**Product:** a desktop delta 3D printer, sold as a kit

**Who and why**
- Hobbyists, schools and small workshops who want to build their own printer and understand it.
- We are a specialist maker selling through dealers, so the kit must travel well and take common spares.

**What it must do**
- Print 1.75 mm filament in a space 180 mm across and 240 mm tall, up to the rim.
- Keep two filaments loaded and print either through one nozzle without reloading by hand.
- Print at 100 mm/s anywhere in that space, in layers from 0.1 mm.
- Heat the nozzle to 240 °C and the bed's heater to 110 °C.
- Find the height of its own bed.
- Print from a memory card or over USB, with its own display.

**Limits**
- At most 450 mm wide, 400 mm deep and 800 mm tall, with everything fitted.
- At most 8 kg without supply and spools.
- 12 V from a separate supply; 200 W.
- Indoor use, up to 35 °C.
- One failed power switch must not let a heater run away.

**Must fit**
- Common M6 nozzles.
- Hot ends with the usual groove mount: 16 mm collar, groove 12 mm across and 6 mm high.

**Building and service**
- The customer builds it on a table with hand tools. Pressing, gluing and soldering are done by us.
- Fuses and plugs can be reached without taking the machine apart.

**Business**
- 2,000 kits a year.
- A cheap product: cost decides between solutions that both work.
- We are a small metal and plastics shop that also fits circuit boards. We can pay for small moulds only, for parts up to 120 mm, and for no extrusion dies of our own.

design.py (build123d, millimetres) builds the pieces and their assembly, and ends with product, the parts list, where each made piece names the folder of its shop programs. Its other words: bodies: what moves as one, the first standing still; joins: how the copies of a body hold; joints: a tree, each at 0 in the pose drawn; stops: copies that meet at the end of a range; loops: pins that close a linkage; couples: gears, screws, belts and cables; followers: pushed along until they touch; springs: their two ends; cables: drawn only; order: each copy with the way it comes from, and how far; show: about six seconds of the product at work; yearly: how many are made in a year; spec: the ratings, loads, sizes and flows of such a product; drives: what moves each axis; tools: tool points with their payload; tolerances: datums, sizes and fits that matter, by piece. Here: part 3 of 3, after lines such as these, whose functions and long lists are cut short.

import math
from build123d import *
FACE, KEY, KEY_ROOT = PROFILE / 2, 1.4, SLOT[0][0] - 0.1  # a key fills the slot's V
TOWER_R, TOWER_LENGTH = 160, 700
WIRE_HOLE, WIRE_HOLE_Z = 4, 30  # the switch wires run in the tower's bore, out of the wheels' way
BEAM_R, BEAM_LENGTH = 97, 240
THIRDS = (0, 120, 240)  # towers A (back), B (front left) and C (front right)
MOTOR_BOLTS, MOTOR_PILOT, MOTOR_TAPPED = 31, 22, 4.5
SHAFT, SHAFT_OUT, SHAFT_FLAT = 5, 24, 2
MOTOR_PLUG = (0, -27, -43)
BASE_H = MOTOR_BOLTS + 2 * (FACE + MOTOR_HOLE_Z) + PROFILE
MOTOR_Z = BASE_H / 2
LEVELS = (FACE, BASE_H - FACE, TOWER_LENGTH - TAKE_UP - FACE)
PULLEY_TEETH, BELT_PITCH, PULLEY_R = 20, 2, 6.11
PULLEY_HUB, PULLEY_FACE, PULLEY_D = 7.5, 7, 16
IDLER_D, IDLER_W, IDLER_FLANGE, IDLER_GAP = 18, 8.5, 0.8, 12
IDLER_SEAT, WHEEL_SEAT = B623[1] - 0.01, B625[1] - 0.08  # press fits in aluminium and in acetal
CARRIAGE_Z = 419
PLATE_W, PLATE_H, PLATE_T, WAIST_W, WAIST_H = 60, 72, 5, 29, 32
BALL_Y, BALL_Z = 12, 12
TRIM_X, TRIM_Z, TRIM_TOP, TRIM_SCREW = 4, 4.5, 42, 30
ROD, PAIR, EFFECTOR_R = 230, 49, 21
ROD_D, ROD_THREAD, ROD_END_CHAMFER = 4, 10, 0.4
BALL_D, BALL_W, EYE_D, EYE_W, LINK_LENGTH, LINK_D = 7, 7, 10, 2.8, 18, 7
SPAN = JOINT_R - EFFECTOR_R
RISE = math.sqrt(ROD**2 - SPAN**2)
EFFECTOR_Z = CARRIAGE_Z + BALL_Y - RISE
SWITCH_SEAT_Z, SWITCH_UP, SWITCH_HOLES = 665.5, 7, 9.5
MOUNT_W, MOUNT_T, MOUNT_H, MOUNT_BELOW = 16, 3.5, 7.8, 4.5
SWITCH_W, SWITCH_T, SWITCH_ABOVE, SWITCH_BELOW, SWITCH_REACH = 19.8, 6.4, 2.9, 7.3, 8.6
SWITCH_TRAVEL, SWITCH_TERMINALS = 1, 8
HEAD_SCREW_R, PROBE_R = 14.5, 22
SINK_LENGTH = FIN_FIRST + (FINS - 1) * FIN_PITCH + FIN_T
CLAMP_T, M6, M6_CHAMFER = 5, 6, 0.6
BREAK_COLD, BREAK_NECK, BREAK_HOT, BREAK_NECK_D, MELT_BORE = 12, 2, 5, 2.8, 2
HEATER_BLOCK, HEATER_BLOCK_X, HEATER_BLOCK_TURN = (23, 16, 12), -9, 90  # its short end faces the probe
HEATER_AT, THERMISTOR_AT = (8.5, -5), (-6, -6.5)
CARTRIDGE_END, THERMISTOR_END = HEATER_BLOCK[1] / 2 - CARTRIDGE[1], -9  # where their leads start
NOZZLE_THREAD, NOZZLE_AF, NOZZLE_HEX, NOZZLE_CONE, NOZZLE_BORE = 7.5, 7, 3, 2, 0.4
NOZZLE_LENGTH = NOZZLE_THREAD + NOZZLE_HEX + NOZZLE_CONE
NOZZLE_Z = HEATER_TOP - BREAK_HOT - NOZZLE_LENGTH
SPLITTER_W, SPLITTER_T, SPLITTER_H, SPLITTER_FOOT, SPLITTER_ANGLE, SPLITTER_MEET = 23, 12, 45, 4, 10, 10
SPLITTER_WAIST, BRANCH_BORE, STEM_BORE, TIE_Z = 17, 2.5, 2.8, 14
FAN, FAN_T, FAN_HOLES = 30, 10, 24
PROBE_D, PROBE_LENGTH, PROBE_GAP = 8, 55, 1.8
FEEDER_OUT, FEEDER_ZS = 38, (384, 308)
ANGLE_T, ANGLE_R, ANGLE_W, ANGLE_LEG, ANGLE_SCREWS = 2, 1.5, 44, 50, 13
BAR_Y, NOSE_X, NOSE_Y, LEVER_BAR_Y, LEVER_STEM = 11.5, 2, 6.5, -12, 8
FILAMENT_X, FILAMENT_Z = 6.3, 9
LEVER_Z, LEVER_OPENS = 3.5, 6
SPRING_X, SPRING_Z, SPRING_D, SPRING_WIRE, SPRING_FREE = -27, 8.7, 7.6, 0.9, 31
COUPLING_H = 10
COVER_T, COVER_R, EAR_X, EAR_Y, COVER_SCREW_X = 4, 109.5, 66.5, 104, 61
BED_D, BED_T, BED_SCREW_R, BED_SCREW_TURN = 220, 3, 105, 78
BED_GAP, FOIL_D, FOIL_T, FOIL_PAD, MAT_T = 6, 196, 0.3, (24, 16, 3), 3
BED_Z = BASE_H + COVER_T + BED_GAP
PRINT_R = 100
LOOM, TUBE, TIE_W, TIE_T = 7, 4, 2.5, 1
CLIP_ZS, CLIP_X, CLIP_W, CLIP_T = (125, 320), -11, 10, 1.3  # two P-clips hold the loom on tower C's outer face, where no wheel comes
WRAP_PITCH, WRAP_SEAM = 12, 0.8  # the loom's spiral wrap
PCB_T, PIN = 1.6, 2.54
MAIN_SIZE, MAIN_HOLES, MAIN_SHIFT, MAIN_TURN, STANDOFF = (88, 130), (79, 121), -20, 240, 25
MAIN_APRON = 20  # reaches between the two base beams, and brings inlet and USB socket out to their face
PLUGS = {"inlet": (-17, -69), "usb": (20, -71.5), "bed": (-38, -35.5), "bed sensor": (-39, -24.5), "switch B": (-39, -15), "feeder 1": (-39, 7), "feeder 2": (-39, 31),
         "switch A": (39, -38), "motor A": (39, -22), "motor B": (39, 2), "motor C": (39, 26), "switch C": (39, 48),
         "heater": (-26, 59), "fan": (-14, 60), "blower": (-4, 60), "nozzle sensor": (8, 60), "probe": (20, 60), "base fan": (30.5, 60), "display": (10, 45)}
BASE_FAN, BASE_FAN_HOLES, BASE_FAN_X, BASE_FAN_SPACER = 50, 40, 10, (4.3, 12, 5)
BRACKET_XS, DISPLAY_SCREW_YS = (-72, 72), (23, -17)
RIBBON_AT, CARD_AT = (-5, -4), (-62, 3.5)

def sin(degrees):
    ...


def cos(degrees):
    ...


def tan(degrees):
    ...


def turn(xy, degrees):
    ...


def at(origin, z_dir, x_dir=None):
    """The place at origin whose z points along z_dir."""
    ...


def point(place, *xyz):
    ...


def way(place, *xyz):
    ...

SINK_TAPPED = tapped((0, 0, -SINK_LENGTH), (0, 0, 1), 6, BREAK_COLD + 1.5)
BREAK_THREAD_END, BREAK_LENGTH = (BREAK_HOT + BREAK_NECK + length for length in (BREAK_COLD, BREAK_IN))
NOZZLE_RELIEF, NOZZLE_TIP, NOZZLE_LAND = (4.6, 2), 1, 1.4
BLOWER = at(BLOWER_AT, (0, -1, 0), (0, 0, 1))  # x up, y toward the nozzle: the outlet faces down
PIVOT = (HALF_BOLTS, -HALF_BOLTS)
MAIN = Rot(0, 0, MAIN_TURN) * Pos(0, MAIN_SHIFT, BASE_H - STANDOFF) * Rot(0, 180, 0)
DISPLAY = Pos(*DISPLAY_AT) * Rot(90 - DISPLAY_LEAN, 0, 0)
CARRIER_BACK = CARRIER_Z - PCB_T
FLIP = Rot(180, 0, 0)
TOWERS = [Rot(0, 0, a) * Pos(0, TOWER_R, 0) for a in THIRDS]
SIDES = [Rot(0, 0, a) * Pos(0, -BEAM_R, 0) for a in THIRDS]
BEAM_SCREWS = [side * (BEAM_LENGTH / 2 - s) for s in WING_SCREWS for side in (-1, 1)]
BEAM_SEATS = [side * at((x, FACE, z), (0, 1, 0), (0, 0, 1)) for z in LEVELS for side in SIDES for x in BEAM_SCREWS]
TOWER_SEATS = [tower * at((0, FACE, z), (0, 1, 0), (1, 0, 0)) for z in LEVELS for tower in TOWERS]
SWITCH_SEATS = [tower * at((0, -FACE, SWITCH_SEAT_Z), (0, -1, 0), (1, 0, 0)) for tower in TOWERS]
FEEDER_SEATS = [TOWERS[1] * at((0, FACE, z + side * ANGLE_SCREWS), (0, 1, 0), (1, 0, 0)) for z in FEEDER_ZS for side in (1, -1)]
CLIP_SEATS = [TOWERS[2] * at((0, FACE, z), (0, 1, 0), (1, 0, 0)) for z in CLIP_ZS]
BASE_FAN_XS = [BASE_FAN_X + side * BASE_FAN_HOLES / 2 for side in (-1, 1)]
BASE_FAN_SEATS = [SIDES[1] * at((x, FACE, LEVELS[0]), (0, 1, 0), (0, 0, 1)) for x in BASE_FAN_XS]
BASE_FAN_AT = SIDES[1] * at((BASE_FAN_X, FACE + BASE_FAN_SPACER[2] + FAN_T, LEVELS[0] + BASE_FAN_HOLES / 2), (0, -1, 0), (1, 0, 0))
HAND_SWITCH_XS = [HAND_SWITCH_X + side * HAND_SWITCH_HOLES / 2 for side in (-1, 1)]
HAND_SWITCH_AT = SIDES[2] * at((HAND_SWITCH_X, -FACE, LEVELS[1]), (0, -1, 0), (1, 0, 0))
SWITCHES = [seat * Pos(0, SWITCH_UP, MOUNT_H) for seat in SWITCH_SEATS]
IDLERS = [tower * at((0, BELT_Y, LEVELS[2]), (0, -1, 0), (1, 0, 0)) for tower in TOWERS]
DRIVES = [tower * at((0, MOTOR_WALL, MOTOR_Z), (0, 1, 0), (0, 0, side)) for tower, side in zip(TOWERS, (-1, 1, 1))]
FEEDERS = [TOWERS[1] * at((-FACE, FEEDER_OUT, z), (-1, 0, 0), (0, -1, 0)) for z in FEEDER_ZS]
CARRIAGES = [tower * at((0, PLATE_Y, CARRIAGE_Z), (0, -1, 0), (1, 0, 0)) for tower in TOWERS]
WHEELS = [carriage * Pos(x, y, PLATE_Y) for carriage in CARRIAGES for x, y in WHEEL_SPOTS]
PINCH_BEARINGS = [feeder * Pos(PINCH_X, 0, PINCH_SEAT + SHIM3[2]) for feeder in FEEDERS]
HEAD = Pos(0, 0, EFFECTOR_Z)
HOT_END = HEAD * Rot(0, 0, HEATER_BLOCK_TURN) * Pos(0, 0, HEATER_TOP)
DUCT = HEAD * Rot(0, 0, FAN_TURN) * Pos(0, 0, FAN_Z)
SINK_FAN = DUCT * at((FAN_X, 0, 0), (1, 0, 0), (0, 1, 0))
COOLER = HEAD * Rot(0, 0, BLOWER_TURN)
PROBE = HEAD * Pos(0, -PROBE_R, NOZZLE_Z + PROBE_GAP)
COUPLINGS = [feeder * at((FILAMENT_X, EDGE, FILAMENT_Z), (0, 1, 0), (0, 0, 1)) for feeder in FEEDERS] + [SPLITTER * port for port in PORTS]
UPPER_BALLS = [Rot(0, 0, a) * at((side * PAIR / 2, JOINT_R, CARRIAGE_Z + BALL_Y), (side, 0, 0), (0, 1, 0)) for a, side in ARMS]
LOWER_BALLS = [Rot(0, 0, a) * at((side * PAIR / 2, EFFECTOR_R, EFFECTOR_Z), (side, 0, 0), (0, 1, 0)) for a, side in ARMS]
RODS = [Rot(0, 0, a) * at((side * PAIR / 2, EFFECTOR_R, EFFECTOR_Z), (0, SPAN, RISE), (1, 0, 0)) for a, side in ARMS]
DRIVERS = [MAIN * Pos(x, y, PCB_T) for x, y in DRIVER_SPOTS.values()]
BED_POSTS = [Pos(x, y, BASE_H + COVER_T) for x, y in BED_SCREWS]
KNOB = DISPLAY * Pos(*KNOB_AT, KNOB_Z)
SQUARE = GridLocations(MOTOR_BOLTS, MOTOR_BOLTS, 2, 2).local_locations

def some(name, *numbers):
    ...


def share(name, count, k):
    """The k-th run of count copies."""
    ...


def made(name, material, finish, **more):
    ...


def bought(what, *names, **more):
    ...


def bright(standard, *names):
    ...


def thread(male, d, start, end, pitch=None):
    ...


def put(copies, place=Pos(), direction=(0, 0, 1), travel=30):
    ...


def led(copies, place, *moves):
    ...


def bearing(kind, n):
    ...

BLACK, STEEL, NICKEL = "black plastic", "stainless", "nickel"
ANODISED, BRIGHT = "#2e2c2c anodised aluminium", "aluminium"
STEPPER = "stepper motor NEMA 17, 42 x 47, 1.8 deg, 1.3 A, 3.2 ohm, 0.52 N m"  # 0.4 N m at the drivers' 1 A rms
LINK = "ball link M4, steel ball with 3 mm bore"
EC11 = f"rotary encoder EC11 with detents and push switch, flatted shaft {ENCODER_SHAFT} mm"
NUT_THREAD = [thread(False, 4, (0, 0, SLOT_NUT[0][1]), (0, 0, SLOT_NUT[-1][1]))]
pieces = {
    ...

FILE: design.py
    **made("Effector", "PA6-GF30", BLACK), **made("Hot end clamp", "aluminium 6061-T6", ANODISED, threads=[thread(False, PROBE_D, (0, -PROBE_R, CLAMP_T), (0, -PROBE_R, 0), 1)]),
    **made("Heat sink", "aluminium 6061-T6", BRIGHT, threads=[thread(False, 6, (0, 0, -SINK_LENGTH), (0, 0, SINK_TAPPED["tap_depth"] - SINK_LENGTH))]),
    **made("Heat break", "stainless steel 303", STEEL, threads=[thread(True, 6, (0, 0, 0), (0, 0, BREAK_HOT)), thread(True, 6, (0, 0, BREAK_THREAD_END - BREAK_COLD), (0, 0, BREAK_THREAD_END))]),
    **made("Heater block", "aluminium 6061-T6", BRIGHT, threads=[thread(False, 6, (0, 0, 0), (0, 0, -HEATER_BLOCK[2]))]),
    **made("Nozzle", "brass C360", "brass", threads=[thread(True, 6, (0, 0, NOZZLE_LENGTH - NOZZLE_THREAD + NOZZLE_RELIEF[1]), (0, 0, NOZZLE_LENGTH))]),
    **made("Splitter", "aluminium 6061-T6", ANODISED), **made("Fan duct", "PA6-GF30", BLACK), **made("Blower bracket", "aluminium 5052-H32", ANODISED),
    **made("Feeder bracket", "steel DC01", "black paint"), **made("Feeder body", "aluminium 6061-T6", "#f0b030 anodised aluminium"),
    **made("Feeder lever", "aluminium 6061-T6", "#3a9c8c anodised aluminium"), **made("Lever bush", "brass C360", "brass"), **made("Drive wheel", "brass C360", "brass"),
    **made("Feeder spring", "spring steel", "steel"), **made("Base cover", "aluminium 5052-H32", ANODISED), **made("Bed", "aluminium 5052-H32", ANODISED),
    **made("Main board", "FR4", "green"), **made("Display board", "FR4", "#1c3322 plastic"), **made("Display bracket", "PA6-GF30", BLACK),
    **made("Faceplate", "acrylic", BLACK), **made("Knob", "aluminium 6061-T6", BRIGHT), **made("Blower spout", "PA6-GF30", BLACK), **made("Bed spring", "spring steel", "steel"),
    **bought("sliding T-nut M4 for slot 6", "Beam nut", "Cover nut", "Display nut", "Base fan nut", "Hand switch nut", material="steel", finish=NICKEL, grams=2.3, threads=NUT_THREAD),
    **bought("T-nut M4 with spring ball, for slot 6", "Tower nut", "Mount nut", "Feeder nut", "Clip nut", material="steel", finish=NICKEL, grams=3.4, threads=NUT_THREAD),
    **bought("INSERT M3x5.7", "Ball insert"), **bright("ISO4762 M3x12", "Rod end screw, thread lock"),
    **bright("ISO4762 M4x8", "Beam screw", "Mount screw", "Display bracket screw"), **bright("ISO7380 M4x8", "Tower screw", "Feeder bracket screw", "Clip screw", "Hand switch screw"), **bright("ISO7380 M4x10", "Cover screw"),
    **bright("ISO7380 M3x12", "Tension screw"), **bright("ISO4762 M3x25", "Idler axle"), **bright("ISO4762 M3x8", "Pinch screw, thread lock"), **bright("ISO4762 M3x16", "Head screw, thread lock", "Feeder screw"),
    **bright("ISO4762 M3x6", "Motor screw", "Blower bracket screw", "Board screw"), **bright("ISO4762 M3x20", "Pivot screw"), **bright("ISO4762 M3x22", "Faceplate screw"), **bright(f"ISO4762 M3x{TRIM_SCREW}", "Trim screw, thread lock"),
    **bright("ISO4762 M3x4", "Spring peg"), **bright("ISO10642 M3x8", "Feeder floor screw"), **bright("ISO10642 M3x12", "Bed screw"), **bright("ISO4762 M2x16", "Blower screw"), **bright("ISO7380 M2.5x10", "Module screw"),
    **bought("ISO4026 M3x4", "Pulley set screw, thread lock", "Cartridge set screw"), **bought("ISO4026 M3x3", "Drive set screw, thread lock"), **bought("ISO4026 M3x5", "Knob set screw"),
    **bought("ISO7089 M4", "Feeder bracket washer"), **bought("ISO7089 M4", "Cover washer", finish="blackened steel"),
    **bought("cable tie 2.5 x 100", "Head cable tie", material="PA6", finish=BLACK, grams=0.3),
    **bought("P-clip for a cable of 7 mm, 10 wide, hole for M4", "Loom clip", material="PA6", finish=BLACK, grams=0.8),
    **bought("wide washer DIN 9021 M4", "Clip washer", material="steel", finish="blackened steel", grams=0.8),
    **bought("fan 5010, 12 V 1.2 W, 17 m3/h", "Base fan", material="plastic", finish=BLACK, grams=18), **bright("ISO7380 M4x20", "Base fan screw"),
    **bought("spacer sleeve 4.3 x 12 x 5", "Base fan spacer", material="PA6", finish=BLACK, grams=0.6),
    **bought("rocker switch 12 V 20 A DC, in a closed case with two screw ears", "Hand switch", material="plastic", finish=BLACK, grams=30),
    **bought("TAPPING 2.2x13", "Switch screw"), **bought("TAPPING 2.2x16", "Fan screw"), **bought("TAPPING 2.9x13", "Block screw"),
    **bright("ISO7380 M5x30", "Wheel bolt"), **bought("ISO7089 M5", "Wheel washer"), **bought("ISO7040 M5", "Wheel nut"), **bought("ISO7089 M3", "Pivot washer"),
    **bought("ISO4032 M2", "Blower nut"), **bought("ISO4032 M2.5", "Module nut"), **bought("ISO4035 M8x1", "Probe nut"),
    **bought("wide washer DIN 9021 M3", "Tension washer", material="steel", finish=NICKEL, grams=0.35),
    **bought("shim washer 3 x 5 x 0.5", "Idler shim", "Pinch shim", material="steel", finish=STEEL, grams=0.05),
    **bought("shim washer 5 x 8 x 1", "Wheel shim", material="steel", finish=STEEL, grams=0.25),
    **bought("shim washer 5 x 8 x 0.5", "Wheel bolt shim", material="steel", finish=STEEL, grams=0.12),
    **bought("BEARING 623", "Small bearing outer ring", "Small bearing inner ring"), **bought("BEARING 625", "Wheel bearing outer ring", "Wheel bearing inner ring"),
    **bought(STEPPER, "Stepper motor", material="steel", finish="#4a4a4a paint", grams=285,
             threads=[thread(False, 3, point(bolt), point(bolt, 0, 0, -MOTOR_TAPPED)) for bolt in SQUARE]),
    **bought(STEPPER, "Stepper rotor", material="steel", finish=STEEL, grams=65),
    **bought("timing pulley GT2, 20 teeth, bore 5", "Pulley", material="aluminium", finish=BRIGHT, grams=5.5,
             threads=[thread(False, 3, (*turn((SHAFT / 2, 0), a), PULLEY_HUB / 2), (*turn((PULLEY_D / 2, 0), a), PULLEY_HUB / 2)) for a in (0, 90)]),
    **bought("timing belt GT2, 6 mm wide, glass cord", "Belt", material="rubber", finish="black rubber", grams=10),
    **bought("timing belt GT2, 6 mm wide, its folded end", "Belt end", material="rubber", finish="black rubber", grams=0.3),
    **bought("microswitch 5 A, home switch", "End switch", material="plastic", finish=BLACK, grams=1.8),
    **bought("microswitch 5 A, home switch", "End switch button", material="plastic", finish="red plastic", grams=0.1),
    **bought(LINK, "Rod end", material="PA6", finish=BLACK, grams=0.7, threads=[thread(False, ROD_D, (0, 0, LINK_LENGTH), (0, 0, LINK_LENGTH - ROD_THREAD))]),
    **bought(LINK, "Rod end ball", material="steel", finish=NICKEL, grams=1.1),
    **bought("cartridge heater 6 x 20, 12 V 40 W", "Cartridge heater", material="stainless steel", finish=STEEL, grams=3),
    **bought("NTC thermistor 100 k, cartridge 3 x 15", "Nozzle thermistor", material="stainless steel", finish=STEEL, grams=0.7),
    **bought("silicone sock for a heater block 23 x 16 x 12, 300 C", "Block sock", material="silicone", finish="black rubber", grams=2),
    **bought("PTFE tube 4 x 2", "Liner", material="PTFE", finish="white plastic", grams=0.7),
    **bought("fan 3010, 12 V 1 W", "Sink fan", material="plastic", finish=BLACK, grams=7), **bought("blower fan 3010, 12 V 1 W", "Blower", material="plastic", finish=BLACK, grams=7),
    **bought("inductive proximity sensor M8 x 1, 4 mm on all metals, NPN, 12 V", "Levelling probe", material="brass", finish=NICKEL, grams=14, threads=[thread(True, PROBE_D, (0, 0, 5), (0, 0, PROBE_LENGTH), 1)]),
    **bought("push-in tube coupling PC4-M6", "Coupling", material="brass", finish=NICKEL, grams=4, threads=[thread(True, 6, (0, 0, 0), (0, 0, -5))]),
    **bought("push-in tube coupling PC4-M6", "Coupling collet", material="plastic", finish=BLACK, grams=0.2),
    **bought(f"hexagon standoff M3 x {STANDOFF}, male and female", "Standoff", material="brass", finish="brass", grams=4.4,
             threads=[thread(True, 3, (0, 0, STANDOFF), (0, 0, STANDOFF + 4)), thread(False, 3, (0, 0, 0), (0, 0, 7))]),
    **bought("stepper driver module A4988, 35 V 2 A", "Stepper driver", material="FR4", finish="red paint", grams=2.4),
    **bought("stick-on heat sink 9 x 9 x 12", "Driver heat sink", material="aluminium", finish=BRIGHT, grams=1.3),
    **bought("self-adhesive cork mat 3 mm for a heated bed", "Bed insulation", material="cork", finish="#b08a5a plastic", grams=22),
    **bought("spacer sleeve 3.2 x 6 x 8", "Display spacer", material="PA6", finish=BLACK, grams=0.2), **bought("spacer sleeve 2.7 x 4.5 x 4", "Module spacer", material="PA6", finish=BLACK, grams=0.1),
    **bought("polyimide heating foil 12 V 100 W, self-adhesive, with NTC thermistor and thermal fuse", "Bed heater", material="polyimide", finish="#b8741a plastic", grams=18),
    **bought("character display module LCD 2004, 5 V", "Display module", material="FR4", finish="#1c3322 paint", grams=22),
    **bought("character display module LCD 2004, 5 V", "Display bezel", material="steel", finish="#2c2c2c paint", grams=22),
    **bought("character display module LCD 2004, 5 V", "Display glass", material="glass", finish="#a8acaa plastic", grams=28),
    **bought(EC11, "Encoder", material="zinc", finish="zinc", grams=4),
    **bought(EC11, "Encoder shaft", material="aluminium", finish=BRIGHT, grams=2),
}

bodies = {"frame": some("Tower", 1, 2, 3)}
joints, loops, couples, followers, joins, drives, stops, springs = [], [], [], [], [], [], [], []
HOME = SWITCH_SEAT_Z + SWITCH_UP - SWITCH_REACH + 0.8 * SWITCH_TRAVEL - TRIM_TOP - CARRIAGE_Z

LOWEST = round(BED_Z + BED_T - NOZZLE_Z + math.sqrt(ROD**2 - (SPAN + PRINT_R) ** 2) - BALL_Y - CARRIAGE_Z)


def hinge(name, on, copies, place, **more):
    bodies[name] = copies
    joints.append({"name": name, "type": "hinge", "on": on, "moves": name, "at": point(place), "axis": way(place, 0, 0, 1), **more})


for k, tower in enumerate("ABC"):
    carriage, n = f"carriage {tower}", k + 1
    bodies[carriage] = [*some("Carriage plate", n), *some("Carriage block", n), *some("Trim screw, thread lock", n)] + [
        copy for name, count in (("Block screw", 2), ("Belt end", 2), ("Wheel bearing inner ring", 8), ("Wheel shim", 4), ("Wheel bolt shim", 4), ("Wheel spacer", 2), ("Eccentric spacer", 2),
                                 ("Wheel bolt", 4), ("Wheel washer", 4), ("Wheel nut", 4), ("Rod end ball", 2), ("Ball insert", 2), ("Rod end screw, thread lock", 2)) for copy in share(name, count, k)]
    # each carriage's whole travel; the firmware lets the three go only where the nozzle stays over the bed, so none runs it alone
    joints.append({"name": carriage, "type": "slide", "on": "frame", "moves": carriage, "at": point(CARRIAGES[k]), "axis": [0, 0, 1], "range": [LOWEST, HOME]})
    hinge(f"motor {tower}", "frame", [f"Stepper rotor-{n}", f"Pulley-{n}", *share("Pulley set screw, thread lock", 2, k)], DRIVES[k])
    hinge(f"idler {tower}", "frame", [f"Idler-{n}", *share("Small bearing outer ring", 2, k)], IDLERS[k])
    # it is the pulley that drives the carriage, 40 mm a turn, by the belt whose two ends the block holds
    couples += [{"follows": f"motor {tower}", "drive": carriage, "between": [f"Pulley-{n}", f"Carriage block-{n}"], "belt": f"Belt-{n}", "ratio": -360 / (PULLEY_TEETH * BELT_PITCH)},
                {"follows": f"idler {tower}", "drive": f"motor {tower}", "between": [f"Idler-{n}", f"Pulley-{n}"], "belt": f"Belt-{n}"}]
    bodies[f"home switch {tower}"] = [f"End switch button-{n}"]
    joints.append({"name": f"home switch {tower}", "type": "slide", "on": "frame", "moves": f"home switch {tower}", "at": point(SWITCHES[k], TRIM_X, -SWITCH_REACH, SWITCH_T / 2),
                   "axis": [0, 0, 1], "range": [0, SWITCH_TRAVEL]})
    followers.append({"joint": f"home switch {tower}", "between": [f"End switch button-{n}", f"Trim screw, thread lock-{n}"], "toward": -1})
    drives.append({"joint": carriage, "by": [f"Stepper motor-{n}", f"Stepper rotor-{n}"], "rated": 40, "peak": 63, "speed": 300, "brake": False})
    joins += [[ring_, f"Idler-{n}", "press"] for ring_ in share("Small bearing outer ring", 2, k)]
    joins += [[insert, host, "press"] for host, run in ((f"Carriage block-{n}", k), ("Effector-1", k + 3)) for insert in share("Ball insert", 2, run)]  # knurled, and pressed in hot
    joins += [[end, f"Carriage block-{n}", "press"] for end in share("Belt end", 2, k)]  # folded round its post and locked in the gate, tooth in tooth
    for w in range(4 * k, 4 * k + 4):
        name = f"wheel {tower}{w % 4 + 1}"
        hinge(name, carriage, [f"Wheel-{w + 1}", *share("Wheel bearing outer ring", 2, w)], WHEELS[w])
        couples.append({"follows": name, "drive": carriage, "between": [f"Wheel-{w + 1}", f"Tower-{n}"], "friction": True})
        joins += [[ring_, f"Wheel-{w + 1}", "press"] for ring_ in share("Wheel bearing outer ring", 2, w)]
    for r in (2 * k, 2 * k + 1):
        name = f"rod {tower}{r % 2 + 1}"
        bodies[name] = [f"Rod-{r + 1}", *some("Rod end", r + 1, r + 7)]
        joins += [[end, f"Rod-{r + 1}", "glue"] for end in some("Rod end", r + 1, r + 7)]  # screwed on, set to length on a pin jig, and locked with glue
        joints.append({"name": name, "type": "ball", "on": carriage, "moves": name, "at": point(UPPER_BALLS[r]), "axis": way(RODS[r], 1, 0, 0),
                       "range": {"tilt": [-28, 28], "lean": [-28, 28], "turn": [-39, 27]}})
        if r:
            loops.append({"type": "ball", "between": [name, "effector"], "at": point(LOWER_BALLS[r]), "axis": way(RODS[r], 1, 0, 0)})

bodies["effector"] = [copy for name, count in (
    ("Effector", 1), ("Hot end clamp", 1), ("Heat sink", 1), ("Heat break", 1), ("Heater block", 1), ("Nozzle", 1), ("Cartridge heater", 1), ("Nozzle thermistor", 1),
    ("Cartridge set screw", 2), ("Block sock", 1), ("Liner", 1), ("Splitter", 1), ("Head screw, thread lock", 2), ("Fan duct", 1), ("Sink fan", 1), ("Fan screw", 4), ("Blower bracket", 1), ("Blower bracket screw", 2),
    ("Blower", 1), ("Blower spout", 1), ("Blower screw", 2), ("Blower nut", 2), ("Levelling probe", 1), ("Probe nut", 1), ("Head cable tie", 1)) for copy in share(name, count, 0)]
bodies["effector"] += share("Coupling", 2, 1) + share("Coupling collet", 2, 1) + share("Rod end ball", 6, 1) + share("Ball insert", 6, 1) + share("Rod end screw, thread lock", 6, 1)
joints.append({"name": "effector", "type": "ball", "on": "rod A1", "moves": "effector", "at": point(LOWER_BALLS[0]), "axis": way(RODS[0], 1, 0, 0),
               "range": {"tilt": [-28, 28], "lean": [-28, 28], "turn": [-27, 39]}})

for k, feeder in enumerate(FEEDERS):
    n, lever = k + 1, f"lever {k + 1}"
    hinge(f"feeder {n}", "frame", [f"Stepper rotor-{n + 3}", f"Drive wheel-{n}", f"Drive set screw, thread lock-{n}"], feeder)
    hinge(lever, "frame", [f"Feeder lever-{n}", f"Small bearing inner ring-{n + 6}", *share("Pinch shim", 2, k), f"Pinch screw, thread lock-{n}", f"Spring peg-{2 * n}"],
          feeder * Pos(*PIVOT, FILAMENT_Z) * FLIP, range=[0, LEVER_OPENS])
    hinge(f"pinch roller {n}", lever, [f"Small bearing outer ring-{n + 6}"], PINCH_BEARINGS[k])
    drives.append({"joint": f"feeder {n}", "by": [f"Stepper motor-{n + 3}", f"Stepper rotor-{n + 3}"], "rated": 0.25, "peak": 0.4, "speed": 660, "brake": False})
    stops += [{"joint": lever, "at": angle, "between": [f"Feeder lever-{n}", f"Feeder body-{n}"]} for angle in (0, LEVER_OPENS)]
    springs.append({"copy": f"Feeder spring-{n}", "from": ["frame", point(feeder, SPRING_X, BAR_Y, SPRING_Z)], "to": [lever, point(feeder, SPRING_X, LEVER_BAR_Y, SPRING_Z)]})
hinge("knob", "frame", ["Encoder shaft-1", "Knob-1", "Knob set screw-1"], KNOB, holds_by=["Encoder shaft-1", "Encoder-1"])
joins += [["Fan duct-1", "Heat sink-1", "snap"], ["Bed heater-1", "Bed-1", "glue"], ["Display module-1", "Display board-1", "solder"], ["Encoder-1", "Display board-1", "solder"],
          ["Head cable tie-1", "Splitter-1", "tie"], ["Block sock-1", "Heater block-1", "snap"], ["Bed insulation-1", "Bed heater-1", "glue"]]
for n in range(1, len(DRIVERS) + 1):
    joins += [[f"Stepper driver-{n}", "Main board-1", "solder"], [f"Driver heat sink-{n}", f"Stepper driver-{n}", "glue"]]
springs += [{"copy": f"Bed spring-{n}", "from": ["frame", point(post)], "to": ["frame", point(post, 0, 0, BED_GAP)]} for n, post in enumerate(BED_POSTS, 1)]


def triangle(level):
    """Three corners, three beams with their nuts, which go onto the wings' keys from outside, and the screws."""
    steps = [put(share("Corner", 3, level))]
    for k, side in enumerate(SIDES):
        n, first = 3 * level + k + 1, 12 * level + 4 * k
        nuts = [(f"Beam nut-{first + i + 1}", x) for i, x in enumerate(BEAM_SCREWS)]
        if (level, k) == (0, 1):
            nuts += zip(share("Base fan nut", 2, 0), BASE_FAN_XS)
        if level == 1:
            nuts += zip(share("Cover nut", 2, k), (-COVER_SCREW_X, COVER_SCREW_X))
            nuts += zip(share("Display nut", 2, 0) * (k == 0), BRACKET_XS)
            nuts += zip(share("Hand switch nut", 2, 0) * (k == 2), HAND_SWITCH_XS)
        slid_in = [put(name, side, (math.copysign(1, x), 0, 0), BEAM_LENGTH / 2 - abs(x) + 6) for name, x in sorted(nuts, key=lambda nut_: abs(nut_[1]))]
        steps += [{"group": f"beam {n}", "steps": [put(f"Beam-{n}"), *slid_in]}, put(f"@beam {n}", side, (0, -1, 0))]
    for i in range(12 * level, 12 * level + 12):
        steps.append({"put": [f"Beam screw-{i + 1}"], "path": [way(BEAM_SEATS[i], 0, 0, 8.2), [0, 0, 20]]})
    return steps


def tower_steps(k):
    nuts = [put(f"Tower nut-{3 * level + k + 1}", direction=(0, 0, -1), travel=LEVELS[level] + 10) for level in (1, 0)]
    return [{"group": f"tower {k + 1}", "steps": [put(f"Tower-{k + 1}"), *nuts]}, put(f"@tower {k + 1}")]


def idler_steps(k):
    place = IDLERS[k]
    steps = [put(f"Idler-{k + 1}"), put(bearing("Small", 2 * k + 2), place, (0, 0, -1), 10), put(f"Idler shim-{k + 1}", place, travel=10), put(bearing("Small", 2 * k + 1), place, travel=10)]
    return [{"group": f"idler {k + 1}", "steps": steps}, put(f"@idler {k + 1}"), put(share("Idler spacer", 2, k)), put(f"Idler axle-{k + 1}", place)]


def drive_steps(k):
    place, n = DRIVES[k], k + 1
    steps = [put([f"Stepper motor-{n}", f"Stepper rotor-{n}"]), put(f"Pulley-{n}", place)]
    steps += [put(name, place, side, 10) for name, side in zip(share("Pulley set screw, thread lock", 2, k), ((1, 0, 0), (0, 1, 0)))]
    return [{"group": f"drive {n}", "steps": steps}, put(f"@drive {n}")]


def motor_screws(level):
    return [led(name, TOWERS[k], (0, 8.2, 0), (0, 0, 30)) for k in range(3) for name, bolt in zip(share("Motor screw", 4, k), SQUARE) if (point(DRIVES[k] * bolt)[2] > MOTOR_Z) == level]


def insert_steps(first, count):
    return [put(f"Ball insert-{i + 1}", (UPPER_BALLS + LOWER_BALLS)[i], travel=6) for i in range(first, first + count)]


def carriage_steps(k):
    place, n, behind = CARRIAGES[k], k + 1, (0, 0, -1)
    steps = [put(f"Carriage block-{n}"), *insert_steps(2 * k, 2), put(f"Carriage plate-{n}", place, behind), put(share("Block screw", 2, k), place, behind), put(f"Trim screw, thread lock-{n}"),
             put(share("Wheel spacer", 2, k) + share("Eccentric spacer", 2, k), place, behind)]
    for w in range(4 * k, 4 * k + 4):
        wheel = [put(f"Wheel-{w + 1}"), put(bearing("Wheel", 2 * w + 1), place, travel=15), put(f"Wheel shim-{w + 1}", place, behind, 15), put(bearing("Wheel", 2 * w + 2), place, behind, 15)]
        steps += [{"group": f"wheel {w + 1}", "steps": wheel}, put(f"@wheel {w + 1}", place, behind)]
    steps += [put(share("Wheel bolt shim", 4, k), place, behind), put(share("Wheel bolt", 4, k), place, behind, 35),
              put(share("Wheel washer", 4, k), place), put(share("Wheel nut", 4, k), place)]
    return [{"group": f"carriage {n}", "steps": steps}, put(f"@carriage {n}", travel=TOWER_LENGTH - CARRIAGE_Z + PLATE_H)]


def head_steps():
    below = (0, 0, -1)
    block = [put("Heater block-1"), put("Nozzle-1", direction=below), put("Heat break-1"), put(["Cartridge heater-1", "Nozzle thermistor-1"], HOT_END, (0, -1, 0)),
             put(share("Cartridge set screw", 2, 0), direction=below)]
    steps = [put("Heat sink-1"), put("Hot end clamp-1", direction=(0, -1, 0), travel=35), {"group": "effector", "steps": [put("Effector-1"), *insert_steps(6, 6)]}, put("@effector"),
             {"group": "heater block", "steps": block}, put("@heater block", direction=below), put("Block sock-1", direction=below), put("Liner-1", travel=40), put("Splitter-1"), put(share("Head screw, thread lock", 2, 0), travel=40)]
    steps += [put([f"Coupling-{n}", f"Coupling collet-{n}"], COUPLINGS[n - 1], travel=15) for n in (3, 4)]
    steps += [put("Blower bracket-1", COOLER, (1, 0, -1), 40), put(share("Blower bracket screw", 2, 0), direction=below, travel=7), put("Fan duct-1", DUCT, (1, 0, 0)), put("Sink fan-1", SINK_FAN),
              put(share("Fan screw", 4, 0), SINK_FAN), put("Probe nut-1", direction=(0, -1, 0)), put("Levelling probe-1", direction=below, travel=60), put("Blower-1", COOLER, (1, 0, 0), 50),
              led("Blower spout-1", COOLER * BLOWER, (0, 0, 5), (0, -20, 0)), put(share("Blower screw", 2, 0), COOLER * BLOWER, travel=17), put(share("Blower nut", 2, 0), COOLER * BLOWER, below, 8)]
    return [{"group": "head", "steps": steps}, put("@head", direction=(0, -1, 0), travel=200)]


def rod_steps(r):
    ends = [put([f"Rod end-{n}", f"Rod end ball-{n}"], RODS[r], (0, 0, side), 15) for n, side in ((r + 1, 1), (r + 7, -1))]
    return [{"group": f"rod {r + 1}", "steps": [put(f"Rod-{r + 1}"), *ends]}, put(f"@rod {r + 1}", UPPER_BALLS[r], travel=4),
            put(some("Rod end screw, thread lock", r + 1, r + 7), UPPER_BALLS[r], travel=17)]


def feeder_steps(k):
    place, n = FEEDERS[k], k + 1
    lever = [put(f"Feeder lever-{n}"), put(f"Spring peg-{2 * n}", place, (0, 1, 0)), put(f"Pinch shim-{2 * n - 1}", place), put(bearing("Small", n + 6), place),
             put(f"Pinch shim-{2 * n}", place), put(f"Pinch screw, thread lock-{n}", place)]
    body = [put(f"Feeder body-{n}"), put(f"Spring peg-{2 * n - 1}", place, (0, -1, 0)), put([f"Coupling-{n}", f"Coupling collet-{n}"], place, (0, 1, 0))]
    return [put(f"Feeder bracket-{n}", place, (-1, 0, 0)), *[put(share(f"Feeder bracket {name}", 2, k), place, (-1, 0, 0), 50) for name in ("washer", "screw")],
            put([f"Stepper motor-{n + 3}", f"Stepper rotor-{n + 3}"], place, (0, 0, -1), 60), put(f"Drive wheel-{n}", place), led(f"Drive set screw, thread lock-{n}", place, (5, 0, 0), (0, 0, 25)),
            {"group": f"feeder body {n}", "steps": body}, put(f"@feeder body {n}", place), put([*share("Feeder screw", 2, k), f"Feeder floor screw-{n}"], place), put(f"Lever bush-{n}", place),
            {"group": f"lever {n}", "steps": lever}, put(f"@lever {n}", place), put(f"Pivot washer-{n}", place), put(f"Pivot screw-{n}", place), put(f"Feeder spring-{n}", place)]


def display_steps():
    board = [put("Display board-1"), put(["Encoder-1", "Encoder shaft-1"], DISPLAY), put(share("Module spacer", 2, 0), DISPLAY),
             put(["Display module-1", "Display bezel-1", "Display glass-1"], DISPLAY), put(share("Module screw", 2, 0), DISPLAY), put(share("Module nut", 2, 0), DISPLAY, (0, 0, -1))]
    return [put(share("Display bracket", 2, 0), direction=(0, -1, 0), travel=40), put(share("Display bracket screw", 2, 0)), {"group": "display", "steps": board},
            put("@display", direction=(0, -1, 0), travel=40), put(share("Display spacer", 4, 0), DISPLAY), put("Faceplate-1", DISPLAY), put(share("Faceplate screw", 4, 0), DISPLAY),
            put("Knob-1", DISPLAY), put("Knob set screw-1", DISPLAY, (1, 0, 0), 10)]


def board_steps():
    """From below: up inside the base, then out between the beams. Every socket and fuse stays open to the underside."""
    board = [put("Main board-1"), put(share("Stepper driver", len(DRIVERS), 0), MAIN), put(share("Driver heat sink", len(DRIVERS), 0), MAIN)]
    return [{"group": "main board", "steps": board}, led("@main board", MAIN, (0, 0, 2.5), (0, MAIN_APRON, 0), (0, 0, 40)), put(share("Board screw", 4, 0), MAIN)]


def base_fan_steps():
    return [put(copies, BASE_FAN_SEATS[0], travel=25) for copies in (share("Base fan spacer", 2, 0), "Base fan-1", share("Base fan screw", 2, 0))]


def down_slot(name, seat):
    return put(name, travel=TOWER_LENGTH - point(seat)[2] + 10)


def tower_screws(level):
    return [put(f"Tower screw-{i + 1}", TOWER_SEATS[i], travel=15) for i in range(3 * level, 3 * level + 3)]


# The base is screwed together on a flat plate. The tower screws set towers and corners square to each other, and so are tightened before the motor screws.
order = [*triangle(0), *base_fan_steps(), *[step for k in range(3) for step in tower_steps(k)], *tower_screws(0), *[step for k in range(3) for step in drive_steps(k)], *motor_screws(0),
         {"group": "upper base triangle", "steps": triangle(1)}, put("@upper base triangle", travel=TOWER_LENGTH), *tower_screws(1), *motor_screws(1),  # it lands on the motors' pilots
         *[step for k in range(3) for step in carriage_steps(k)],
         *[down_slot(f"Feeder nut-{n}", FEEDER_SEATS[n - 1]) for n in (4, 3, 2, 1)], *[down_slot(f"Clip nut-{n}", seat) for n, seat in enumerate(CLIP_SEATS, 1)],
         put(share("Mount nut", 3, 0), travel=45), put(share("Tower nut", 3, 2)),
         {"group": "top triangle", "steps": triangle(2) + [step for k in range(3) for step in idler_steps(k)]}, put("@top triangle"),
         put(share("Tension washer", 3, 0)), put(share("Tension screw", 3, 0)),
         *[step for k, seat in enumerate(SWITCH_SEATS) for step in (
             put(f"Switch mount-{k + 1}", seat), put(f"Mount screw-{k + 1}", seat), led([f"End switch-{k + 1}", f"End switch button-{k + 1}"], seat, (0, 0, 3), (0, -30, 0)), put(share("Switch screw", 2, k), seat))],
         {"put": share("Belt", 3, 0), "in_place": "threaded"}, {"put": share("Belt end", 6, 0), "in_place": "wound"}, *tower_screws(2),  # the belts are tensioned before these three screws are tightened
         {"group": "cover", "steps": [put("Base cover-1"), put(share("Standoff", 4, 0), direction=(0, 0, -1))]},
         put("@cover", travel=60), put(share("Cover washer", 6, 0)), put(share("Cover screw", 6, 0)), *board_steps(), *display_steps(),
         put("Hand switch-1", HAND_SWITCH_AT), put(share("Hand switch screw", 2, 0), HAND_SWITCH_AT, travel=40), put(share("Bed spring", 6, 0)),
         {"group": "bed", "steps": [put("Bed-1"), put("Bed heater-1", direction=(0, 0, -1)), put("Bed insulation-1", direction=(0, 0, -1))]}, put("@bed"), put(share("Bed screw", 6, 0)),
         *head_steps(), *[step for r in range(6) for step in rod_steps(r)], *feeder_steps(1), *feeder_steps(0),
         *[put(share(name, 2, 0), CLIP_SEATS[0], travel=15) for name in ("Loom clip", "Clip washer", "Clip screw")], {"put": ["Head cable tie-1"], "in_place": "tied"}]


# ---------------------------------------------------------------- cables
def laid(d, body, corners):
    """Straight from corner to corner, with bends of a little over three diameters."""
    corners = [Vector(c) for c in corners]
    ways = [(b - a).normalized() for a, b in zip(corners, corners[1:])]
    stations = [(corners[0], ways[0])]
    for corner, before, after in zip(corners[1:], ways, ways[1:]):
        lead = 3.3 * d * tan(before.get_angle(after) / 2)
        stations += [(corner - before * lead, before), (corner + after * lead, after)]
    return [[body, point(Pos(p)), point(Pos(w))] for p, w in stations + [(corners[-1], ways[-1])]]


def hung(first, fixed, carried, last):
    """A free bow from a station on the frame, through points that stay and points that go with the head, to a station on the head."""
    line = [Vector(p) for p in (first[1], *fixed, *carried, last[1])]
    ways = [((p - a).normalized() + (b - p).normalized()).normalized() for a, p, b in zip(line, line[1:], line[2:])]
    return [first, *[["frame" if p in fixed else "effector", list(p), point(Pos(w))] for p, w in zip(fixed + carried, ways)], last]


def cable(d, through, finish="black rubber"):
    return {"d": d, "finish": finish, "through": through}


def wire(d, *corners, body="frame", finish="black rubber"):
    return cable(d, laid(d, body, corners), finish)


def on(place, *corners):
    return [point(place, *corner) for corner in corners]


def plug(name, pole=0):
    """Runs under the motors, and rises to a socket of the main board; pole is -1 or 1 for the two leads of a pair."""
    (x, y), power = PLUGS[name], name in ("bed", "heater")
    aside = pole * (2.5 if power else 1.25)
    x, y = (x + aside, y) if y > MAIN_HOLES[1] / 2 - 5 else (x, y + aside)
    socket = point(MAIN, x, y, PCB_T + (10 if power else 6))
    return [(*socket[:2], LOW_Z), socket]


def past_motor(x):
    """From between the base corners, along the motor and down."""
    return [(x, -50, MOTOR_Z), (x, -66, MOTOR_Z), (x, -82, LOW_Z), (x, -98, LOW_Z)]


def round_board(x, y, lane):
    """From the bed's heater through the cover, and round the edge of the main board."""
    edge = point(MAIN, -MAIN_SIZE[0] / 2 - 6, lane, 0)[:2]
    return [(x, y, BED_Z - FOIL_PAD[2]), (x, y, 48), (*edge, 48), (*edge, LOW_Z)]


def tube_tie(body, place):
    band = [((TUBE + TIE_T) * cos(a), (TUBE / 2 + TIE_T) * sin(a), a + 90) for a in range(0, 361, 90)]
    return cable(2 * TIE_T, [[body, point(place, x, y, 0), way(place, cos(a), sin(a), 0)] for x, y, a in band], "white plastic")


def wrap_seam(stations):
    ends = [(Vector(p), Vector(w)) for _, p, w in stations]
    core = Wire([Edge.make_bezier(a, a + u * (b - a).length / 3, b - v * (b - a).length / 3, b) for (a, u), (b, v) in zip(ends, ends[1:])])
    quarters, out, through = round(4 * core.length / WRAP_PITCH), Vector(1, 0, 0), []
    for k in range(1, quarters):
        centre, along = core @ (k / quarters), core % (k / quarters)
        out = along.cross(out).normalized()
        through.append([stations[0][0], point(Pos(centre + out * (LOOM / 2 - WRAP_SEAM / 4))), point(Pos((along * WRAP_PITCH + along.cross(out) * math.pi * LOOM).normalized()))])
    return cable(WRAP_SEAM, through, BLACK)


# Supply: 12 V 20 A from a mains unit of its own, left out with its lead, which runs through the hand switch to the XT60 inlet in the face of the base.
#   12 V, fuse 15 A: bed heater 8.3 A, on its MOSFET and behind its thermal fuse, by two 1.5 mm2 wires through the cover.
#   12 V, fuse 10 A: cartridge heater 3.3 A, by the loom, between a high-side and a low-side MOSFET, either of which cuts it off;
#                     five A4988 drivers with heat sinks at 1 A rms a phase, 3.1 A from the rail in all, each by a four-core lead to its motor; the idle feeder's is off.
#   12 V, resettable fuse 0.5 A: sink fan 0.1 A, always on, blower 0.1 A on its MOSFET, and the probe, all by the loom;
#                     base fan 0.1 A, always on, by a pair of its own.
#   5 V 0.2 A, from the regulator: controller, home switches (wire pairs in the towers' bores), thermistors (behind 10 k), display and knob (by the ribbon).
#   No brakes, encoders or stop button: the button beside the knob resets the controller, which disables drivers and heaters.
MOTOR_LEAD, BED_LEAD, HEATER_LEAD, PROBE_LEAD, THIN_LEAD = 3, 2.4, 1.8, 2.4, 1.1
POLES = {-1: "black rubber", 1: "red rubber"}
IN_SLOT, LOW_Z, TERMINAL_Z = 6.2, 6, SWITCH_SEAT_Z + SWITCH_UP + SWITCH_ABOVE + 2
LOOM_START, LOOM_END = point(TOWERS[2], -37, -88, 26), (0, (SPLITTER_T + LOOM) / 2, TIE_Z)
cables = []
for k, (name, tower) in enumerate(zip("ABC", TOWERS)):
    bend = point(DRIVES[k] * Pos(*MOTOR_PLUG), 0, -16, 0)
    cables.append(wire(MOTOR_LEAD, point(DRIVES[k], *MOTOR_PLUG), bend, (*bend[:2], LOW_Z), *plug(f"motor {name}")))
    for pole in POLES:
        terminal, y, top = pole * SWITCH_TERMINALS, 0.6 * pole, TOWER_LENGTH - WIRE_HOLE_Z  # the closed contact, so that a broken wire stops the carriage
        tail = [(terminal, -FACE - MOUNT_H - SWITCH_T / 2, TERMINAL_Z), (terminal + 4, -25.5 + y, TERMINAL_Z - 1), (17, -24 + y, TERMINAL_Z - 2), (16 + y, y, top)]
        cables.append(wire(THIN_LEAD, *on(tower, *tail, (0, y, top), (0, y, WIRE_HOLE_Z), (18 + y, y, WIRE_HOLE_Z), *past_motor(26 + y)), *plug(f"switch {name}", pole)))
for k, z in enumerate(FEEDER_ZS):
    side, under, lowest = 1.6 - 3.2 * k, z + MOTOR_PLUG[1], FEEDER_ZS[1] + MOTOR_PLUG[1]
    x = ANGLE_T - MOTOR_PLUG[2] - FACE
    past = [(x, FEEDER_OUT, under - 14), (x + 22, FEEDER_OUT - 6, under - 14), (x + 10, FEEDER_OUT - 6, lowest - 20)] if k == 0 else [(x, FEEDER_OUT, under - 20)]
    pocket = [(-17 - side, -33, height) for height in (BASE_H + 9, MOTOR_Z)]
    cables.append(wire(MOTOR_LEAD, *on(TOWERS[1], (x, FEEDER_OUT, under), *past, (side, 20, lowest - 45), (side, IN_SLOT, lowest - 70), (side, IN_SLOT, BASE_H + 40),
                                       (side, 14, BASE_H + 25), (-15, 14, BASE_H + 9 + 3 * k), *pocket, *past_motor(-26 - side)), *plug(f"feeder {k + 1}")))
for pole, colour in POLES.items():
    cables += [wire(BED_LEAD, *round_board(-5 * pole, 0, 2 * pole - 10), *plug("bed", pole), finish=colour),
               wire(THIN_LEAD, *round_board(-pole, 5, pole - 3), *plug("bed sensor", pole), finish="white plastic")]
    lead = on(BASE_FAN_AT, (-BASE_FAN / 2, 0, 3 + pole), (-BASE_FAN / 2 - 8, 0, 3 + pole))
    cables.append(wire(THIN_LEAD, *lead, (*lead[-1][:2], LOW_Z), *plug("base fan", pole), finish=colour))
    x, y = RIBBON_AT[0] + 6 * pole, RIBBON_AT[1]
    cables.append(wire(1, *on(DISPLAY, (x, y, CARRIER_BACK - 8), (x, y, CARRIER_BACK - 14)), (x, -80, MOTOR_Z), (x, -66, LOW_Z), *plug("display", 0), finish="grey plastic"))

clipped = [(CLIP_X, FACE + CLIP_T + LOOM / 2, z) for z in (CLIP_ZS[0] - 30, CLIP_ZS[1] + CLIP_W / 2)]
riser = laid(LOOM, "frame", [LOOM_START, *on(TOWERS[2], (-22, -15, 26), (CLIP_X, 27, 26), (CLIP_X, 25, 60), *clipped)])
drop = laid(LOOM, "effector", on(HEAD, (*LOOM_END[:2], SPLITTER_H + 17), LOOM_END))
bow = hung(riser[-1], [(163, -82, 348), (173, -85, 375), (190, -86, 435), (166, -44, 480), (134, -29, 468)], [(100, -28, 432), (62, -31, 392), (22, -4, 335)], drop[0])
loom = riser[:-1] + bow + drop[1:]
cables += [cable(LOOM, loom), *[wrap_seam([station for station in loom[:-1] if station[0] == body]) for body in ("frame", "effector")]]
into_loom, out_of_loom = [LOOM_START, *on(TOWERS[2], (-40, -104, 26), (-40, -104, LOW_Z))], point(HEAD, *LOOM_END)
cables += [wire(PROBE_LEAD, *into_loom, *plug("probe")),
           wire(PROBE_LEAD, out_of_loom, *on(HEAD, (-15, 10, 15), (-15, -10, 15), (0, -PROBE_R, 15)), point(PROBE, 0, 0, PROBE_LENGTH), body="effector")]
for pole, colour in POLES.items():
    (hx, hz), (tx, tz), y = HEATER_AT, THERMISTOR_AT, 0.6 * pole
    for name, d, finish, tail in (
            ("heater", HEATER_LEAD, "red silicone", on(HEAD, (pole - 1, 17, 6), (pole - 1, 19, -20)) + on(HOT_END, (22.5 + pole, 1, hz), (22.5 + pole, -20 - pole, hz), (hx - pole, -20 - pole, hz), (hx - pole, CARTRIDGE_END, hz))),
            ("nozzle sensor", THIN_LEAD, "white silicone", on(HEAD, (3 + y, 19, 8), (3 + y, 20.5, -5), (-4 + y, 22, -14)) + on(HOT_END, (23 + y, 4, tz), (23 + y, -16 - y, tz), (tx - y, -16 - y, tz), (tx - y, THERMISTOR_END, tz))),
            ("fan", THIN_LEAD, colour, on(SINK_FAN, (y, FAN / 2 + 20, FAN_T / 2), (y, FAN / 2, FAN_T / 2))),
            ("blower", THIN_LEAD, colour, on(HEAD, (-4, 18 + y, 7), (-4, 19 + y, -10)) + on(COOLER * BLOWER, (FAN / 2 + 4.5, 5 - y, 16), (FAN / 2 + 4.5, 1 - y, 7), (FAN / 2, 1 - y, 7)))):
        cables += [wire(d, *into_loom, *plug(name, pole), finish=finish), wire(d, out_of_loom, *tail, body="effector", finish=finish)]

# PTFE tubes from the feeders to the splitter, tied together twice on the way
TUBE_TIES = [("frame", at((-72, -103, 517), (1, 0.4, 0.3), (0.4, -1, 0))), ("effector", at((30, -16, 410), (0.2, 0.15, -1), (0.6, -0.8, 0)))]
for k, (fixed, between, last) in enumerate((([(-140, -115, 475)], [(-26, -76, 510), (0, -33, 462)], [(8, -18, 345)]),
                                            ([(-161, -138, 382), (-142, -134, 440)], [(-22, -80, 508), (10, -35, 457)], [(26, -20, 345)]))):
    start, end = COUPLINGS[k], COUPLINGS[k + 2]
    first, second = ([body, point(place, (k - 0.5) * TUBE, 0, 0), way(place, 0, 0, 1)] for body, place in TUBE_TIES)
    rising = hung(["frame", point(start, 0, 0, COUPLING_H), way(start, 0, 0, 1)], fixed, [], first)
    falling = hung(second, [], last, ["effector", point(end, 0, 0, COUPLING_H), way(end, 0, 0, -1)])
    cables.append(cable(TUBE, rising + hung(first, [], between, second)[1:-1] + falling, "white plastic"))
cables += [tube_tie(body, place) for body, place in TUBE_TIES]


def reach(x, y, z):
    gaps = [turn((0, SPAN), a) for a in THIRDS]
    return {f"carriage {tower}": round(z + math.sqrt(ROD**2 - (gx - x) ** 2 - (gy - y) ** 2) - RISE, 2) for tower, (gx, gy) in zip("ABC", gaps)}


HOVER = BED_Z + BED_T + 3 - NOZZLE_Z - EFFECTOR_Z
ROUND_R, FEED_PER_SIDE = 60, 25  # degrees of the drive wheel for a bead of 0.4 x 0.3
show = [{"move": {"knob": 180, **reach(0, 0, HOME)}, "seconds": 1.2}, {"move": reach(0, ROUND_R, HOVER), "seconds": 1.7},
        *[{"move": {**reach(*turn((0, ROUND_R), 45 * (k + 1)), HOVER), f"feeder {1 + k // 4}": FEED_PER_SIDE * (k % 4 + 1)}, "seconds": 0.35, "steady": True} for k in range(8)],
        {"move": reach(0, 0, 0), "seconds": 1}]

product = {
    "name": "Delta 3D printer with two feeders and a heated bed", "yearly": 2000,
    "pieces": pieces, "bodies": bodies, "joins": joins, "joints": joints, "loops": loops, "couples": couples, "followers": followers, "stops": stops, "springs": springs, "drives": drives,
    "tools": [{"on": "Nozzle-1", "at": point(HEAD, 0, 0, NOZZLE_Z), "payload_kg": 0.1}],  # the drag of tubes and loom
    "tolerances": {"Idler": {"features": [{"at": [IDLER_SEAT / 2, 0, side * IDLER_W / 4], "size": [-0.009, 0.006]} for side in (-1, 1)]}},  # 10 N7
    "cables": cables, "order": order, "show": show,
    "spec": {"grams": 6500,
             "volts": 12, "watts": 200, "hot": {"Cartridge heater-1": 240, "Bed heater-1": 110}},
}
